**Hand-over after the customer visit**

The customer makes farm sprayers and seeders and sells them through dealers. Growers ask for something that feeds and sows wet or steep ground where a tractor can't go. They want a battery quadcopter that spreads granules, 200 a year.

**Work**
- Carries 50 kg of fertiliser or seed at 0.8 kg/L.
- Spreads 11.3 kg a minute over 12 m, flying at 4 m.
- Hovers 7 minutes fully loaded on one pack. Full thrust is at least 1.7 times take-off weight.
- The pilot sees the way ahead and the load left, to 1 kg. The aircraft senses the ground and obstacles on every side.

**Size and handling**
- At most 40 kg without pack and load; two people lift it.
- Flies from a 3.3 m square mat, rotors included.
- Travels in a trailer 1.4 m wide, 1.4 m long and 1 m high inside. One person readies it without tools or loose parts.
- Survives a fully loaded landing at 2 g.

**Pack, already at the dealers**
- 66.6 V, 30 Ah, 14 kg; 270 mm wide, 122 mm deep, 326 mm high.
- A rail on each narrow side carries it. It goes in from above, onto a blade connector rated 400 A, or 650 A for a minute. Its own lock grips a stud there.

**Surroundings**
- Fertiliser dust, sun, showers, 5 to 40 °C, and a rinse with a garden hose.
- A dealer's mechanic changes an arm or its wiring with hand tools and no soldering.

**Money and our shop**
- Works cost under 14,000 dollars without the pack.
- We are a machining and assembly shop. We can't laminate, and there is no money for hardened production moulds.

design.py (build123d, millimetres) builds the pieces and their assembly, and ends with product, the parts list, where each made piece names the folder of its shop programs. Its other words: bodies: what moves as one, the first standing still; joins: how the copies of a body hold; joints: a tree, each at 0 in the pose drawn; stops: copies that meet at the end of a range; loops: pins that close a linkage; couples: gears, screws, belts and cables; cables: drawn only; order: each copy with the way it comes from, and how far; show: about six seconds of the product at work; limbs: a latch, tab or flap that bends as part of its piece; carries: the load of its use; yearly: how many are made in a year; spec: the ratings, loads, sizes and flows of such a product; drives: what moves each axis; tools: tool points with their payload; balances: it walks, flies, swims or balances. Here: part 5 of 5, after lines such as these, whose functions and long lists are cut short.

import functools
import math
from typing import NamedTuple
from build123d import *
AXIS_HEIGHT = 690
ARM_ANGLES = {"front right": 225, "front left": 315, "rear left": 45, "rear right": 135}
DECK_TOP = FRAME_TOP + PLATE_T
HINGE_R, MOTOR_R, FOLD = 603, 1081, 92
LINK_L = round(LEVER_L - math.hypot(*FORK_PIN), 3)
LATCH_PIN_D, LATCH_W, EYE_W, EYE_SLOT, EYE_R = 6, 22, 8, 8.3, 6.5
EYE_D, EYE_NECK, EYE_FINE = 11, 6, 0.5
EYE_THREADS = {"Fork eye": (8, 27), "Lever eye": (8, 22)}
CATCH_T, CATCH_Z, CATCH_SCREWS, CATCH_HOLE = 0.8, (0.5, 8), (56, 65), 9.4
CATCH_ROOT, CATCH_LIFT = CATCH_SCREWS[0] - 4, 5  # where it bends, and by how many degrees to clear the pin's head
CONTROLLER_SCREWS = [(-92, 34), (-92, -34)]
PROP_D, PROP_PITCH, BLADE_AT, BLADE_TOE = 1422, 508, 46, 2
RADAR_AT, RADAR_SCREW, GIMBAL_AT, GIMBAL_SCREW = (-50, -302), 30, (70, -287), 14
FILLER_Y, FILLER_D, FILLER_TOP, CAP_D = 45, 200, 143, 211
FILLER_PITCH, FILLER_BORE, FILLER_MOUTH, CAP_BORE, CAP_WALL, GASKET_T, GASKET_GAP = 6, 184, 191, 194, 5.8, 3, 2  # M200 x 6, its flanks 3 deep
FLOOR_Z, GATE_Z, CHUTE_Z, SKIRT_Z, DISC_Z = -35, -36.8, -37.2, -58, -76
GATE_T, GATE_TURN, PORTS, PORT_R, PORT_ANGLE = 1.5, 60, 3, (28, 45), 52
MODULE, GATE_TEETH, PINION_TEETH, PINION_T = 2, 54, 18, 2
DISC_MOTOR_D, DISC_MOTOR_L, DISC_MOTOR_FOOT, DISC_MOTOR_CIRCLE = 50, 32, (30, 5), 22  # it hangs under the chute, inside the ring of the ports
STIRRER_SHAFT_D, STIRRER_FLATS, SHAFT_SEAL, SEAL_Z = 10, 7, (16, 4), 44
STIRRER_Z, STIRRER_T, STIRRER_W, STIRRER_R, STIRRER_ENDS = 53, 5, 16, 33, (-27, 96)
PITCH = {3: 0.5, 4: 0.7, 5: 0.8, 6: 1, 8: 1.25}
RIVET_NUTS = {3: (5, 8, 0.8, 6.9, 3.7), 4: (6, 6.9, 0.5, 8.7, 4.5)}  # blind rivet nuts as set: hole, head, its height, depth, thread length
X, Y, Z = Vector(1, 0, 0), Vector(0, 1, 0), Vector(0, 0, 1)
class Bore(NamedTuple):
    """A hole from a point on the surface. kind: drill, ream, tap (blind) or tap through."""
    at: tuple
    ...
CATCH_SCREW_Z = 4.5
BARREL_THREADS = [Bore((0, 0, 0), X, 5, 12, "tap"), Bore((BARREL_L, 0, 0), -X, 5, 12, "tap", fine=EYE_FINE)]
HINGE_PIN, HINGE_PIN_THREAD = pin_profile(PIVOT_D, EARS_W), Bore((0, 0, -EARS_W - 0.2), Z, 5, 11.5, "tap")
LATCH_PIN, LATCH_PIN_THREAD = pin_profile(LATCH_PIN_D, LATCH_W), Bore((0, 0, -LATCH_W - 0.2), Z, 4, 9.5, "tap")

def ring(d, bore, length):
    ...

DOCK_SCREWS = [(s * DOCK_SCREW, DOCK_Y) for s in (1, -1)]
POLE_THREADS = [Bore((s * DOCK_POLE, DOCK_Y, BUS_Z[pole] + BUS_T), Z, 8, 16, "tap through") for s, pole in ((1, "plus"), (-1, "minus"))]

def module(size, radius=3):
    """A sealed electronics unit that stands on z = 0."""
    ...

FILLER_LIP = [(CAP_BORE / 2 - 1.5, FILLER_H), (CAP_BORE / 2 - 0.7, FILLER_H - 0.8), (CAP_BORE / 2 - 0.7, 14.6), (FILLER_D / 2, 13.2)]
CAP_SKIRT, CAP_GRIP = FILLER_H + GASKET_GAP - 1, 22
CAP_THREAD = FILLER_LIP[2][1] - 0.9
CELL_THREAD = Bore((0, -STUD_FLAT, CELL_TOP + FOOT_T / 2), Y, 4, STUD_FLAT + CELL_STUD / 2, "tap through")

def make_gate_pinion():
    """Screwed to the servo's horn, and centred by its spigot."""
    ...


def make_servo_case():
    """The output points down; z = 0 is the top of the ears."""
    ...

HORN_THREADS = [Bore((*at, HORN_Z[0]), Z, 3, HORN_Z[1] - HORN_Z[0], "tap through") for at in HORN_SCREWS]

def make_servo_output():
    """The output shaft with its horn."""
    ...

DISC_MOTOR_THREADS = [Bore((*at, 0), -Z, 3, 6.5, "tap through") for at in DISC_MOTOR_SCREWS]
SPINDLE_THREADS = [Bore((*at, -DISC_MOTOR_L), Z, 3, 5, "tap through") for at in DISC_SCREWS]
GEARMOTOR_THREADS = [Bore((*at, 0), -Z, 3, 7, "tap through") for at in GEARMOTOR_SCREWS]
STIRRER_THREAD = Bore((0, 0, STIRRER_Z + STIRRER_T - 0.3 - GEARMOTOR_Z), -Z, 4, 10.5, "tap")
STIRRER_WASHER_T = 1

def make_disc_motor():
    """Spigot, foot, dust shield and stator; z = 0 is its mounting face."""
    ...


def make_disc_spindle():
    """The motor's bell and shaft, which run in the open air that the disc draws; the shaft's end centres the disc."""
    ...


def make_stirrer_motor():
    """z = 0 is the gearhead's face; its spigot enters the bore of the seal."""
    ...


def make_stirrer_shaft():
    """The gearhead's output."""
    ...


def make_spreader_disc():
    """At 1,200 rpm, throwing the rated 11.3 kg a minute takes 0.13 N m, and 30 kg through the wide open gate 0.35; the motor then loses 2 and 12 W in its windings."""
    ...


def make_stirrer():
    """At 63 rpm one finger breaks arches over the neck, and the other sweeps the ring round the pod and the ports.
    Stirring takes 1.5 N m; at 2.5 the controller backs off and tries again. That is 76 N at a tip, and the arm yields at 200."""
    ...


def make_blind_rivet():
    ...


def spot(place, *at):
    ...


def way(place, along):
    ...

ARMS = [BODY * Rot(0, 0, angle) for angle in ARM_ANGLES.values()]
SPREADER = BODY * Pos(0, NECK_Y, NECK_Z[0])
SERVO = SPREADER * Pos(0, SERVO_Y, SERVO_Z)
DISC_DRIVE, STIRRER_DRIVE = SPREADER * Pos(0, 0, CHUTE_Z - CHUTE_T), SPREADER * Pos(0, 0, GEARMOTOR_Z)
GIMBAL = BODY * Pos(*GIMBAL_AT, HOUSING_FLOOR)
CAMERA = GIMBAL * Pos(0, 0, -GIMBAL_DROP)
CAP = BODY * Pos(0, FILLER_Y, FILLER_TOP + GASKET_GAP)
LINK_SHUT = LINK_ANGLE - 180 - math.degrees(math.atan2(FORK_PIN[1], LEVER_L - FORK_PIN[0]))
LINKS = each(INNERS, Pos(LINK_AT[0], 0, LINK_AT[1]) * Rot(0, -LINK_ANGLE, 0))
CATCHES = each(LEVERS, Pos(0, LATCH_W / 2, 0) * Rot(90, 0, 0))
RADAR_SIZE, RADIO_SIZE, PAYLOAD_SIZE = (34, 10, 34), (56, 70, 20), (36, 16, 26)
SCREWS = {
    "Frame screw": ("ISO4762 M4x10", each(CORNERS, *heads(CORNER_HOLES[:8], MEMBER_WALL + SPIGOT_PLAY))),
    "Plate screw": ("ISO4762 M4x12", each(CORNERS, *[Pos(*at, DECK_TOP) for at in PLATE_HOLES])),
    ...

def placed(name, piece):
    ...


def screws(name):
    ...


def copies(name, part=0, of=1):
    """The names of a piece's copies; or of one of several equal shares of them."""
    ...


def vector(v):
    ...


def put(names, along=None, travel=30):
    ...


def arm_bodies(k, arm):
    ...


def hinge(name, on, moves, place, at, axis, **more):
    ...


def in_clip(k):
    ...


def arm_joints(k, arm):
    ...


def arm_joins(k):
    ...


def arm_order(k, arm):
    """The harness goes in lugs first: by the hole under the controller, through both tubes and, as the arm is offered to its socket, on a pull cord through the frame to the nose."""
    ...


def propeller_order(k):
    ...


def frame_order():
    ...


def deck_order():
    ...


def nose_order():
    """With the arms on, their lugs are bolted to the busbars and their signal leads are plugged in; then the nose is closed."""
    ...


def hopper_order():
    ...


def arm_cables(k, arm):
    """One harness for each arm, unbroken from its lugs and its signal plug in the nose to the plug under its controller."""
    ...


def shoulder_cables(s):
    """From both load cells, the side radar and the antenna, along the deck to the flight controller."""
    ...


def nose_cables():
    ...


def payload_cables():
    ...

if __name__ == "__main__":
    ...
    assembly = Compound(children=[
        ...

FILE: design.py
        *placed("Gate pinion", make_gate_pinion()),  # Gate pinion
        *placed("Servo case", make_servo_case()),  # Servo case
        *placed("Servo output", make_servo_output()),  # Servo output
        *placed("Spreader controller", module(PAYLOAD_SIZE)),  # Spreader controller
        *placed("Disc motor", make_disc_motor()),  # Disc motor
        *placed("Disc spindle", make_disc_spindle()),  # Disc spindle
        *placed("Spreader disc", make_spreader_disc()),  # Spreader disc
        *placed("Stirrer motor", make_stirrer_motor()),  # Stirrer motor
        *placed("Stirrer shaft", make_stirrer_shaft()),  # Stirrer shaft
        *placed("Shaft seal", ring(SHAFT_SEAL[0], STIRRER_SHAFT_D, SHAFT_SEAL[1])),  # Shaft seal
        *placed("Stirrer", make_stirrer()),  # Stirrer
        *placed("Stirrer washer", ring(12, 4.3, STIRRER_WASHER_T)),  # Stirrer washer
        *placed("Tube rivet", make_blind_rivet()),  # Tube rivet
        *placed("Frame rivet", make_blind_rivet()),  # Frame rivet
        *screws("Frame screw"),  # Frame screw
        *screws("Plate screw"),  # Plate screw
        *screws("Foot screw"),  # Foot screw
        *screws("Leg bolt"),  # Leg bolt
        *screws("Leg screw"),  # Leg screw
        *screws("Leg clamp screw"),  # Leg clamp screw
        *screws("Cross screw"),  # Cross screw
        *screws("Cross tube screw"),  # Cross tube screw
        *screws("Handle screw"),  # Handle screw
        *screws("Handle bolt"),  # Handle bolt
        *screws("Outer handle bolt"),  # Outer handle bolt
        *screws("Socket screw"),  # Socket screw
        *screws("Socket clamp screw"),  # Socket clamp screw
        *screws("Socket key screw, thread lock"),  # Socket key screw, thread lock
        *screws("Inner clamp screw"),  # Inner clamp screw
        *screws("Outer clamp screw"),  # Outer clamp screw
        *screws("Hinge pin screw, thread lock"),  # Hinge pin screw, thread lock
        *screws("Latch pin screw, thread lock"),  # Latch pin screw, thread lock
        *screws("Catch screw, thread lock"),  # Catch screw, thread lock
        *screws("Mount clamp screw"),  # Mount clamp screw
        *screws("Mount key screw, thread lock"),  # Mount key screw, thread lock
        *screws("Motor screw, thread lock"),  # Motor screw, thread lock
        *screws("Controller screw"),  # Controller screw
        *screws("Pod screw"),  # Pod screw
        *screws("Rail screw"),  # Rail screw
        *screws("Clip screw"),  # Clip screw
        *screws("Shaft screw, thread lock"),  # Shaft screw, thread lock
        *screws("Lid screw, thread lock"),  # Lid screw, thread lock
        *screws("Hub screw, thread lock"),  # Hub screw, thread lock
        *screws("Blade bolt, thread lock"),  # Blade bolt, thread lock
        *screws("Guide screw, thread lock"),  # Guide screw, thread lock
        *screws("Guide bolt, thread lock"),  # Guide bolt, thread lock
        *screws("Dock screw, thread lock"),  # Dock screw, thread lock
        *screws("Pole screw, thread lock"),  # Pole screw, thread lock
        *screws("Lug screw"),  # Lug screw
        *screws("Holder screw"),  # Holder screw
        *screws("Housing screw"),  # Housing screw
        *screws("Housing lug screw"),  # Housing lug screw
        *screws("Board screw"),  # Board screw
        *screws("Sensor screw"),  # Sensor screw
        *screws("Cover screw"),  # Cover screw
        *screws("Box screw"),  # Box screw
        *screws("Box ear screw"),  # Box ear screw
        *screws("Junction screw"),  # Junction screw
        *screws("Cell screw, thread lock"),  # Cell screw, thread lock
        *screws("Hopper foot screw, thread lock"),  # Hopper foot screw, thread lock
        *screws("Collar screw"),  # Collar screw
        *screws("Chute screw"),  # Chute screw
        *screws("Rim screw"),  # Rim screw
        *screws("Drive lid screw"),  # Drive lid screw
        *screws("Servo screw"),  # Servo screw
        *screws("Pinion screw, thread lock"),  # Pinion screw, thread lock
        *screws("Disc motor screw"),  # Disc motor screw
        *screws("Spindle screw, thread lock"),  # Spindle screw, thread lock
        *screws("Stirrer motor screw"),  # Stirrer motor screw
        *screws("Stirrer screw, thread lock"),  # Stirrer screw, thread lock
    ])


def made(material, finish, **more):
    return {"material": material, "finish": finish, **more}


def bought(name, material, finish, grams, **more):
    return {"bought": name, "material": material, "finish": finish, "grams": grams, **more}


def thread(d, start, end, male=False, pitch=None):
    return {"male": male, "d": d, "pitch": pitch or PITCH[d], "from": list(start), "to": list(end)}


def planned(*bores):
    """The threads among a piece's holes."""
    return {"threads": [thread(b.d, vector(b.at), vector(Vector(b.at) + b.along * b.depth), pitch=b.pitch) for b in bores if "tap" in b.kind]}


ALLOY, SHEET, STAINLESS, ANODISED = "aluminium 6061-T6", "aluminium 5052-H32", "stainless steel 303", "#242426 anodised"
CARBON, BLACK, WHITE = "#38393b plastic", "#222223 plastic", "#e9e9e9 plastic"
MOTOR = "frameless outrunner motor 13232, 45 rpm/V, 66.6 V, 5 kW, 20 N m, 32 N m peak, sensorless"
GIMBAL_UNIT = "three-axis gimbal camera 1080p 12 V 4 W IP67, direct-drive motors with encoders"
SERVO_UNIT = "sealed digital servo 40 x 20 with round metal horn, 6 V, 270 deg, 1 N m, IP67"
DISC_MOTOR = "brushless outrunner motor 4412 with potted stator and dust shield, 50 x 32, 100 rpm/V, 0.9 ohm, 24 V 65 W, 0.4 N m, IP55"
STIRRER_MOTOR = "sealed brushless motor with Hall sensors and a 51:1 planetary gearhead, 37 x 68, 24 V 22 W, 63 rpm, 2 N m, 10 mm shaft with two flats"

MADE = {
    "Corner block": made(ALLOY, ANODISED), "Corner plate": made(SHEET, ANODISED), "Foot plate": made(ALLOY, ANODISED), "Arm socket": made(ALLOY, ANODISED), "Leg socket": made(ALLOY, ANODISED),
    "Landing loop": made(ALLOY, "#1b1b1c paint"), "Cross plug": made(ALLOY, ANODISED), "Handle bracket": made(ALLOY, ANODISED), "Handle block": made(ALLOY, ANODISED),
    "Inner hinge": made(ALLOY, ANODISED), "Outer hinge": made(ALLOY, ANODISED), "Latch lever": made("aluminium 7075-T6", ANODISED),
    "Latch catch": made("stainless spring steel 301", "blackened steel", flexible=True),
    "Link barrel": made(STAINLESS, "stainless steel", **planned(*BARREL_THREADS)),
    **{name: made("stainless steel 304", "stainless steel", threads=[thread(5, *[(x, 0, EYE_W / 2) for x in EYE_THREADS[name][::-1]], True, pitch)])
       for name, pitch in (("Fork eye", PITCH[5]), ("Lever eye", EYE_FINE))},
    "Hinge pin": made("stainless steel 420", "stainless steel", **planned(HINGE_PIN_THREAD)), "Latch pin": made("stainless steel 420", "stainless steel", **planned(LATCH_PIN_THREAD)),
    "Motor mount": made(ALLOY, ANODISED), "Nozzle rail": made(ALLOY, ANODISED),
    "Stowage clip": made("rubber", "#343436 plastic"),  # polyurethane of 70 Shore D, whose jaws hold the leg with 60 N
    "Left pod cover": made("foam", "#2c2c2d plastic"), "Right pod cover": made("foam", "#2c2c2d plastic"),  # expanded polypropylene bead foam
    "Motor base": made(ALLOY, ANODISED), "Motor bell": made(ALLOY, ANODISED), "Bell lid": made(SHEET, ANODISED), "Motor shaft": made(STAINLESS, "stainless steel"),
    "Bearing spacer": made(ALLOY, "aluminium"), "Shaft retainer": made(STAINLESS, "stainless steel"),
    "Propeller hub": made("aluminium 7075-T6", ANODISED), "Hub bridge": made("aluminium 7075-T6", ANODISED), "Blade sleeve": made(STAINLESS, "stainless steel"),
    "Deck": made(SHEET, ANODISED), "Nose cover": made("ASA", WHITE), "Nose housing": made("ASA", WHITE), "Rear box": made("ASA", WHITE), "Rear plate": made(SHEET, "aluminium"),
    "Plus busbar": made("copper", "red paint"), "Minus busbar": made("copper", "black paint"), "Power board": made("FR4", "green"),
    "Busbar holder": made("PA12", BLACK),  # a flame-retardant grade
    "Battery guide": made(ALLOY, "aluminium"), "Guide standoff": made(ALLOY, ANODISED), "Hopper foot": made(ALLOY, "aluminium"), "Spreader body": made("PA6-GF30", BLACK),
    **{name: made("foam", "black rubber") for name in ("Cap gasket", "Neck gasket", "Cover gasket", "Housing gasket", "Mouth gasket")},  # closed-cell EPDM
    "Hopper": made("HDPE", "#e4e4e2 plastic"),  # a grade stabilised against sunlight
    "Filler ring": made("HDPE", BLACK, threads=[thread(FILLER_D, (0, 0, FILLER_LIP[-1][1]), (0, 0, 0), True, FILLER_PITCH)]),
    "Filler cap": made("HDPE", "#3c3c3d plastic", threads=[thread(FILLER_D, (0, 0, CAP_THREAD - CAP_SKIRT), (0, 0, -CAP_SKIRT), False, FILLER_PITCH)]),
    "Spreader chute": made("PA6-GF30", BLACK), "Drive lid": made("PA12", BLACK), "Gate": made("stainless steel 420", "stainless steel"), "Gate pinion": made("stainless steel 420", "stainless steel"),
    "Spreader disc": made("PA12", BLACK), "Stirrer": made("stainless steel 304", "stainless steel"),
}

BOUGHT = {
    # The carbon members and tubes are the maker's own parts; a composites supplier cuts and drills them to these drawings
    **{f"{side.title()} side member": bought(f"carbon fibre box tube 60 x 30 x 2, 396 long, cut and drilled for the {side} side", "carbon fibre", CARBON, 208) for side in ("left", "right")},
    "Front member": bought("carbon fibre box tube 60 x 30 x 2, 396 long, cut and drilled for the front", "carbon fibre", CARBON, 202),
    "Rear member": bought("carbon fibre box tube 60 x 30 x 2, 396 long, cut and drilled for the rear", "carbon fibre", CARBON, 208),
    "Inner tube": bought("twill carbon fibre tube 50 x 2, 274 long", "carbon fibre", CARBON, 128),
    "Outer tube": bought("twill carbon fibre tube 50 x 2, 495 long", "carbon fibre", CARBON, 230),
    "Cross tube": bought("twill carbon fibre tube 20 x 1.5, 618 long", "carbon fibre", CARBON, 83),
    "Handle tube": bought("twill carbon fibre tube 25 x 1.5, 262 long", "carbon fibre", CARBON, 45),
    "Hinge bush": bought("wrapped composite bush 8 x 10 x 10", "mild steel strip with sintered bronze and PTFE lining", "tin-plated steel", 2.1),
    # The blades come from a propeller maker, balanced in pairs. At 2,700 rpm a root carries 7 kN and 130 MPa, and the laminate bears 600.
    **{f"Propeller blade {hand}": bought(f"folding propeller blade 56 x 20 {hand}, carbon fibre and epoxy prepreg with a wound root eye, 3,000 rpm, 60 kgf a pair", "carbon fibre", "#262627 plastic", 310)
       for hand in ("CCW", "CW")},
    "Stator": bought(MOTOR, "electrical steel and copper", "copper", 1100),
    "Magnet ring": bought(MOTOR, "steel and neodymium magnets", "#242426 paint", 620),
    "Motor controller": bought("potted field-oriented motor controller 80 V, 90 A, 160 A peak, IP67, CAN, soft start and command time-out, in a finned case", "aluminium", ANODISED, 420,
                               **planned(*[Bore((x, y, 0), Z, 4, 11, "tap") for x, y in CONTROLLER_SCREWS])),
    "Pod sleeve": bought("flanged compression limiter M4, 6 x 12, flange 9", "aluminium", "black anodised", 0.6),
    "Lamp lens": bought("navigation light lens for the motor controller", "PC", "#e6e8ea plastic", 6),
    "Controller plug": bought("keyed latching cable plug, 22 across, for the motor controller, 2 poles 100 V 160 A and 3 signal pins, IP67", "PA6-GF30 and copper", BLACK, 20),
    "Arm bung": bought("slit multi-hole sealing insert 46 x 12, for two leads of 7.5 and one of 3.5", "rubber EPDM", "black rubber", 21),
    "Way liner": bought("silicone-coated glass fibre sleeving 25 x 0.7, 4 kV, cut 61.5 long", "silicone", "black rubber", 5),
    "Bearing outer ring": {"bought": "BEARING 6003"},
    "Bearing inner ring": {"bought": "BEARING 6003"},
    "Bearing spring": bought("wave spring washer for 35 mm bearings, 34.5 x 28.5 x 0.4, free height 3, 90 N at 1.5", "stainless steel 301", "stainless steel", 1),
    "Blade washer": bought("composite thrust washer 14 x 26 x 1.5", "stainless steel strip with PTFE lining", "#1e1e1e plastic", 4),
    "Blade spring": bought("disc spring DIN 2093 B, 28 x 14.2 x 1, free height 1.8, 1110 N", "stainless steel 301", "stainless steel", 3.6),
    "Cable lug": bought("crimp cable lug 16 mm2, M5, tinned copper", "copper", "tin", 6),
    "Tap fuse": bought("sealed in-line fuse 15 A 250 V DC, breaks 10 kA, with an M5 eye and a crimp for 1.5 mm2", "copper", BLACK, 9),
    "Tap lug": bought("insulated ring terminal 1.5 mm2, M5, tinned copper", "copper", "tin", 1),
    "Lug washer": bought("conical lock washer DIN 6796 M5, pressed flat", "stainless steel 301", "stainless steel", 0.7),
    "Flight controller": bought("flight controller with RTK receiver, geofence, CAN ports, load cell inputs, two redundant supply inputs and current-limited outlets, on its damping pad, 12 V 4 W IP67", "aluminium", "#c85a14 paint", 130),
    "Battery dock": bought("floating blade connector for drone batteries with steel lock stud, 2 poles, 100 V 400 A, 650 A for 60 s, and 3 CAN pins, IP67", "PA6-GF30 and copper", BLACK, 290,
                           **planned(*[Bore((*at, DECK_TOP), Z, 4, 12, "tap") for at in DOCK_SCREWS], *POLE_THREADS)),
    "Battery": bought("lithium polymer battery 18S 66.6 V 30 Ah 20C in a hard case, with protection board, CAN, fuse, thermistor, power switch and a sprung lock that its handle frees", "lithium polymer cells in a PC case", "#d6d7d8 plastic", 14000),
    "Antenna": bought("stub antenna 20 x 22 with M6 stud", "ABS", "#333334 plastic", 14, threads=[thread(6, (0, 0, 0), (0, 0, -10), True)]),
    "Antenna nut": {"bought": "ISO4032 M6"},
    "Link nut": {"bought": "ISO4032 M5", "material": "stainless steel 304", "finish": "stainless steel"},
    "Cover washer": {"bought": "ISO7089 M3", "material": "stainless steel 304", "finish": "stainless steel"},
    "Upward radar": bought("62 GHz radar puck 12 V 1 W IP67", "PC", "#48484a plastic", 70),
    "Ground radar": bought("24 GHz altitude radar 12 V 1.5 W IP67", "PC", BLACK, 110, **planned(*[Bore((s * RADAR_SCREW, 0, 0), -Z, 3, 8, "tap") for s in (1, -1)])),
    "Obstacle radar": bought("62 GHz radar module 12 V 1 W IP67", "PC", BLACK, 18),
    "Gimbal base": bought(GIMBAL_UNIT, "aluminium", ANODISED, 85, **planned(*[Bore((s * GIMBAL_SCREW, 0, 0), -Z, 3, 7, "tap") for s in (1, -1)])),
    "Gimbal yaw arm": bought(GIMBAL_UNIT, "aluminium", ANODISED, 70),
    "Gimbal roll arm": bought(GIMBAL_UNIT, "aluminium", ANODISED, 55),
    "Gimbal camera": bought(GIMBAL_UNIT, "aluminium", ANODISED, 75),
    "Grommet": bought("slit sealing grommet 6 x 16 x 2.5", "rubber EPDM", "black rubber", 1.7),
    "Deck grommet": bought("slit sealing grommet 3.5 x 16 x 3", "rubber EPDM", "black rubber", 2),
    "Lead grommet": bought("slit sealing grommet 9 x 16 x 3", "rubber EPDM", "black rubber", 1.5),
    "Window grommet": bought("edge grommet for a 38 x 30 window in a 2 mm wall", "rubber EPDM", "black rubber", 2),
    "Dock seal": bought("face seal for the battery connector, 57 x 25 x 2", "silicone", "black rubber", 0.8),
    "Aerial": bought("self-adhesive flat dipole aerial 80 x 14 for 2.4 GHz and 4G, with coaxial lead", "PET", BLACK, 4),
    "Radio": bought("2.4 GHz and 4G radio module 12 V 3 W IP67", "aluminium", "aluminium", 95),
    "Load cell": bought("double-ended flat beam load cell 64 x 26, 100 kg in tension and compression, cross-tapped stud, IP67", "stainless steel 304", "stainless steel", 46, **planned(CELL_THREAD)),
    "Payload junction": bought("five-way sealed connector block 100 V 5 A", "PA6", BLACK, 40),
    "Servo case": bought(SERVO_UNIT, "pa6, glass-filled", BLACK, 59),
    "Servo output": bought(SERVO_UNIT, "aluminium", "aluminium", 3, **planned(*HORN_THREADS)),
    "Spreader controller": bought("potted brushless controller 80 V with CAN, two 24 V motor outputs of 10 A and 2 A, each with its own current limit, and a 6 V servo output", "epoxy", BLACK, 34),
    "Disc motor": bought(DISC_MOTOR, "aluminium", ANODISED, 110, **planned(*DISC_MOTOR_THREADS)),
    "Disc spindle": bought(DISC_MOTOR, "steel and neodymium magnets", ANODISED, 75, **planned(*SPINDLE_THREADS)),
    "Stirrer motor": bought(STIRRER_MOTOR, "stainless steel", "stainless steel", 260, **planned(*GEARMOTOR_THREADS)),
    "Stirrer shaft": bought(STIRRER_MOTOR, "stainless steel", "stainless steel", 55, **planned(STIRRER_THREAD)),
    "Shaft seal": bought("radial shaft seal 10 x 16 x 4", "rubber FKM", "black rubber", 1),
    "Stirrer washer": bought("large washer ISO 7093 M4, 12 x 4.3 x 1", "stainless steel 304", "stainless steel", 0.8),
    "Hopper lock screw": bought("shoulder screw 5 x 10, M4, stainless", "stainless steel 304", "stainless steel", 4, threads=[thread(4, (0, 0, 0), (0, 0, -8), True)]),
    **{name: bought(f"blind rivet nut M{m}, {head} head, stainless", "stainless steel 304", "stainless steel", 1, set=True,
                    threads=[thread(m, (0, 0, RIVET_NUTS[m][4] - RIVET_NUTS[m][3]), (0, 0, -RIVET_NUTS[m][3]))])
       for name, m, head in (("Member nut", 3, "flat"), ("Hopper nut", 4, "reduced"), ("Channel nut", 4, "closed end, sealed reduced"), ("Cell nut", 4, "reduced"))},
    "Tube rivet": bought("blind rivet 4.8 x 10, dome, stainless, grip 4 to 6", "stainless steel 304", "stainless steel", 2.6, set=True),
    "Frame rivet": bought("blind rivet 4.8 x 10, dome, stainless, grip 4 to 6", "stainless steel 304", "stainless steel", 2.6, set=True),
    # Every machine screw that goes into metal gets thread lock, not only those that are named so
    **{name: {"bought": standard, "material": "stainless steel 304", "finish": "stainless steel"} for name, (standard, _) in SCREWS.items()},
}

ALL_ARMS = list(enumerate(ARM_ANGLES))

product = {
    "name": "Agricultural spreader quadcopter drone",
    "yearly": 200,
    "pieces": {**{name: {"folder": name.lower().replace(" ", "_"), **piece} for name, piece in MADE.items()}, **BOUGHT},
    "bodies": {"frame": [],
               **{name: body for k, arm in ALL_ARMS for name, body in arm_bodies(k, arm).items()},
               "gimbal yaw": ["Gimbal yaw arm-1"], "gimbal roll": ["Gimbal roll arm-1"], "camera": ["Gimbal camera-1"],
               "disc": ["Disc spindle-1", "Spreader disc-1", *copies("Spindle screw, thread lock")], "stirrer": ["Stirrer shaft-1", "Stirrer-1", "Stirrer washer-1", "Stirrer screw, thread lock-1"],
               "cap": ["Filler cap-1", "Cap gasket-1"],
               "gate": ["Gate-1"], "pinion": ["Servo output-1", "Gate pinion-1", *copies("Pinion screw, thread lock")]},
    "joins": [*[join for k in range(4) for join in arm_joins(k)],
              *[[plug, "Cross tube-1", "glue"] for plug in copies("Cross plug")],
              *[[bracket, f"Handle tube-{k + 1}", "glue"] for k in range(2) for bracket in copies("Handle bracket", k, 2)],
              # The corner blocks are bonded into the members with epoxy as well as screwed, so that the spigots neither fret nor touch the carbon
              *[[f"Corner block-{k + 1}", f"{part} member-1", "glue"] for k, arm in ALL_ARMS for part in (arm.split()[0].title(), f"{arm.split()[1].title()} side")],
              # The flight controller sits on a self-adhesive damping pad, and radars, radio and spreader controller on foam tape that a knife frees
              *[[unit, "Deck-1", "glue"] for unit in ("Flight controller-1", *copies("Obstacle radar")[:3])],
              ["Obstacle radar-4", "Rear plate-1", "glue"], ["Radio-1", "Rear plate-1", "glue"], ["Upward radar-1", "Nose cover-1", "glue"],
              ["Spreader controller-1", "Spreader body-1", "glue"], ["Shaft seal-1", "Spreader body-1", "press"], ["Filler ring-1", "Hopper-1", "weld"], ["Cap gasket-1", "Filler cap-1", "press"],
              *[[aerial, "Rear box-1", "glue"] for aerial in copies("Aerial")],
              ["Cover gasket-1", "Deck-1", "glue"], ["Housing gasket-1", "Deck-1", "glue"], ["Mouth gasket-1", "Front member-1", "glue"], ["Neck gasket-1", "Spreader body-1", "glue"],
              *[["Battery-1", guide, "rests"] for guide in copies("Battery guide")]],  # the pack's own sprung lock grips the dock's stud until its handle is lifted

    "joints": [*[joint for k, arm in ALL_ARMS for joint in arm_joints(k, arm)],
               hinge("gimbal yaw", "frame", "gimbal yaw", GIMBAL, (0, 0, -40), Z, range=[-90, 90]),
               hinge("gimbal roll", "gimbal yaw", "gimbal roll", CAMERA, (0, 48, 0), Y, range=[-30, 30]),
               hinge("gimbal pitch", "gimbal roll", "camera", CAMERA, (-13, 0, 0), X, range=[-25, 90]),
               hinge("spreader disc", "frame", "disc", DISC_DRIVE, (0, 0, -DISC_MOTOR_L / 2), Z),
               hinge("stirrer", "frame", "stirrer", SPREADER, (0, 0, STIRRER_Z), Z),
               {**hinge("filler cap", "frame", "cap", CAP, (0, 0, 0), Z, range=[0, 750], pitch=FILLER_PITCH, comes_out=True), "type": "screw"},
               hinge("gate servo", "frame", "pinion", SERVO, (0, 0, -12), -Z, range=[0, GATE_TURN * GATE_TEETH / PINION_TEETH]),
               hinge("gate", "frame", "gate", SPREADER, (0, 0, GATE_Z), Z)],
    "stops": [{"joint": f"{arm} {joint}", "at": at, "between": [f"{piece}-{k + 1}", f"Inner hinge-{k + 1}"]} for k, arm in ALL_ARMS
              for joint, at, piece in (("fold", -FOLD, "Outer hinge"), ("link", LINK_SHUT, "Latch lever"))]
             + [{"joint": f"{arm} link", "at": 0, "between": in_clip(k)} for k, arm in ALL_ARMS],
    "loops": [{"between": [f"{arm} link", f"{arm} lever"], "at": vector(spot(LINKS[k], LINK_L, 0, 0)), "axis": vector(way(ARMS[k], Y))} for k, arm in ALL_ARMS],
    "couples": [{"follows": "gate", "drive": "gate servo", "ratio": PINION_TEETH / GATE_TEETH, "between": ["Gate-1", "Gate pinion-1"]}],
    "limbs": [{"name": f"{arm} catch", "of": f"Latch catch-{k + 1}", "box": [[0, -15, -8], [CATCH_ROOT, 12, 1]], "at": vector(spot(CATCHES[k], CATCH_ROOT, CATCH_SCREW_Z, -CATCH_T / 2)),
               "axis": vector(way(CATCHES[k], -Y)), "range": [0, CATCH_LIFT]} for k, arm in ALL_ARMS],
    "drives": [*[{"joint": f"{arm} rotor", "by": [f"Stator-{k + 1}", f"Magnet ring-{k + 1}"], "rated": 20, "peak": 32, "speed": 16200} for k, arm in ALL_ARMS],
               {"joint": "gimbal yaw", "by": ["Gimbal base-1", "Gimbal yaw arm-1"], "rated": 0.08, "peak": 0.15, "speed": 180},
               {"joint": "gimbal roll", "by": ["Gimbal yaw arm-1", "Gimbal roll arm-1"], "rated": 0.06, "peak": 0.12, "speed": 180},
               {"joint": "gimbal pitch", "by": ["Gimbal roll arm-1", "Gimbal camera-1"], "rated": 0.06, "peak": 0.12, "speed": 180},
               {"joint": "spreader disc", "by": ["Disc motor-1", "Disc spindle-1"], "rated": 0.4, "peak": 0.9, "speed": 7200},
               {"joint": "stirrer", "by": ["Stirrer motor-1", "Stirrer shaft-1"], "rated": 2, "peak": 2.5, "speed": 378},
               {"joint": "gate servo", "by": ["Servo case-1", "Servo output-1"], "rated": 0.35, "peak": 1, "speed": 375}],
    "tools": [{"on": "Hopper-1", "at": [0, FILLER_Y, AXIS_HEIGHT - 200], "payload_kg": 50}],
    "carries": [{"on": ["Hopper-1"], "newtons": 490}],
    "balances": True,  # in flight, on its four rotors; on the ground it stands on its loops
    # Supply rails:
    #   66.6 V, 200 A in hover, 300 A at the rotors' rated torque (2,150 rpm) and 600 A at their peak (2,700 rpm): pack (20C, own fuse and switch), dock (400 A, 650 A for 60 s),
    #   busbars, two 6 AWG leads from their lugs to a 160 A plug under each motor controller, three 6 AWG phase leads to each stator.
    #   66.6 V, 2 A: a 15 A fuse on the plus busbar, two 1.5 mm2 leads, the power board's J1; there each converter and the payload have a fuse that breaks 1,500 A.
    #   66.6 V, 1.5 A (J5): payload cable, junction, spreader controller, which drives the disc motor (65 W), the stirrer's gearmotor (22 W) and the gate servo.
    #   12 V, 0.71 A of 1 A from the board's first converter: gimbal (J3), ground radar (J4), and the radio by way of the flight controller (J2).
    #   12 V, 0.75 A of 1 A from the second (J2): the flight controller, and through its current-limited outlets the other five radars. If this rail fails, it sheds them and runs on the first.
    #   The flight controller reads the load cells, both RTK antennas, and over CAN the pack's cells, current and temperature (dock, J6);
    #   it commands each motor controller and its lamp over a grey CAN lead. The radio has its two aerials in the rear box.
    #   There is no stop button: the pilot disarms by radio, and the pack's switch cuts all rails.
    #   If the link is lost, the flight controller lands and stops the rotors; the motor controllers stop them whenever its commands cease.
    # Inside each arm the leads run in a braided sleeve, clear of the rivets and with slack for the fold
    "cables": [*[lead for k, arm in ALL_ARMS for lead in arm_cables(k, arm)], *nose_cables(), *shoulder_cables(1), *shoulder_cables(-1), *payload_cables()],
    # The rear arms go on first, while a finger can still guide their leads round the open front corners
    "order": [*frame_order(), *deck_order(), *[step for k, arm in ALL_ARMS[::-1] for step in arm_order(k, arm)], *nose_order(), *hopper_order(),
              *[step for k in range(4) for step in propeller_order(k)], put("Battery-1", Z, 330)],
    "show": [{"move": {f"{arm} catch": CATCH_LIFT for arm in ARM_ANGLES}, "seconds": 0.1},
             {"move": {f"{arm} link": LINK_SHUT for arm in ARM_ANGLES}, "seconds": 1.9},
             {"move": {f"{arm} {joint}": to for arm in ARM_ANGLES for joint, to in (("catch", 0), ("blade 1", 90 + BLADE_TOE), ("blade 2", 90 + BLADE_TOE))}, "seconds": 1},
             {"move": {**{f"{arm} rotor": 720 for arm in ARM_ANGLES}, "gimbal yaw": 50, "gimbal roll": 15, "gimbal pitch": 60, "gate servo": 180, "spreader disc": 720, "stirrer": 180}, "seconds": 1.7},
             {"move": {**{f"{arm} rotor": 1800 for arm in ARM_ANGLES}, "gimbal yaw": -50, "gimbal roll": -15, "gimbal pitch": 0, "spreader disc": 2160, "stirrer": 540}, "seconds": 1.9, "steady": True}],
    # 36 kg empty and the 14 kg pack
    "spec": {"grams": 50000, "volts": 66.6, "watts": 13000, "run_hours": 0.12, "use": "outdoor"},
}
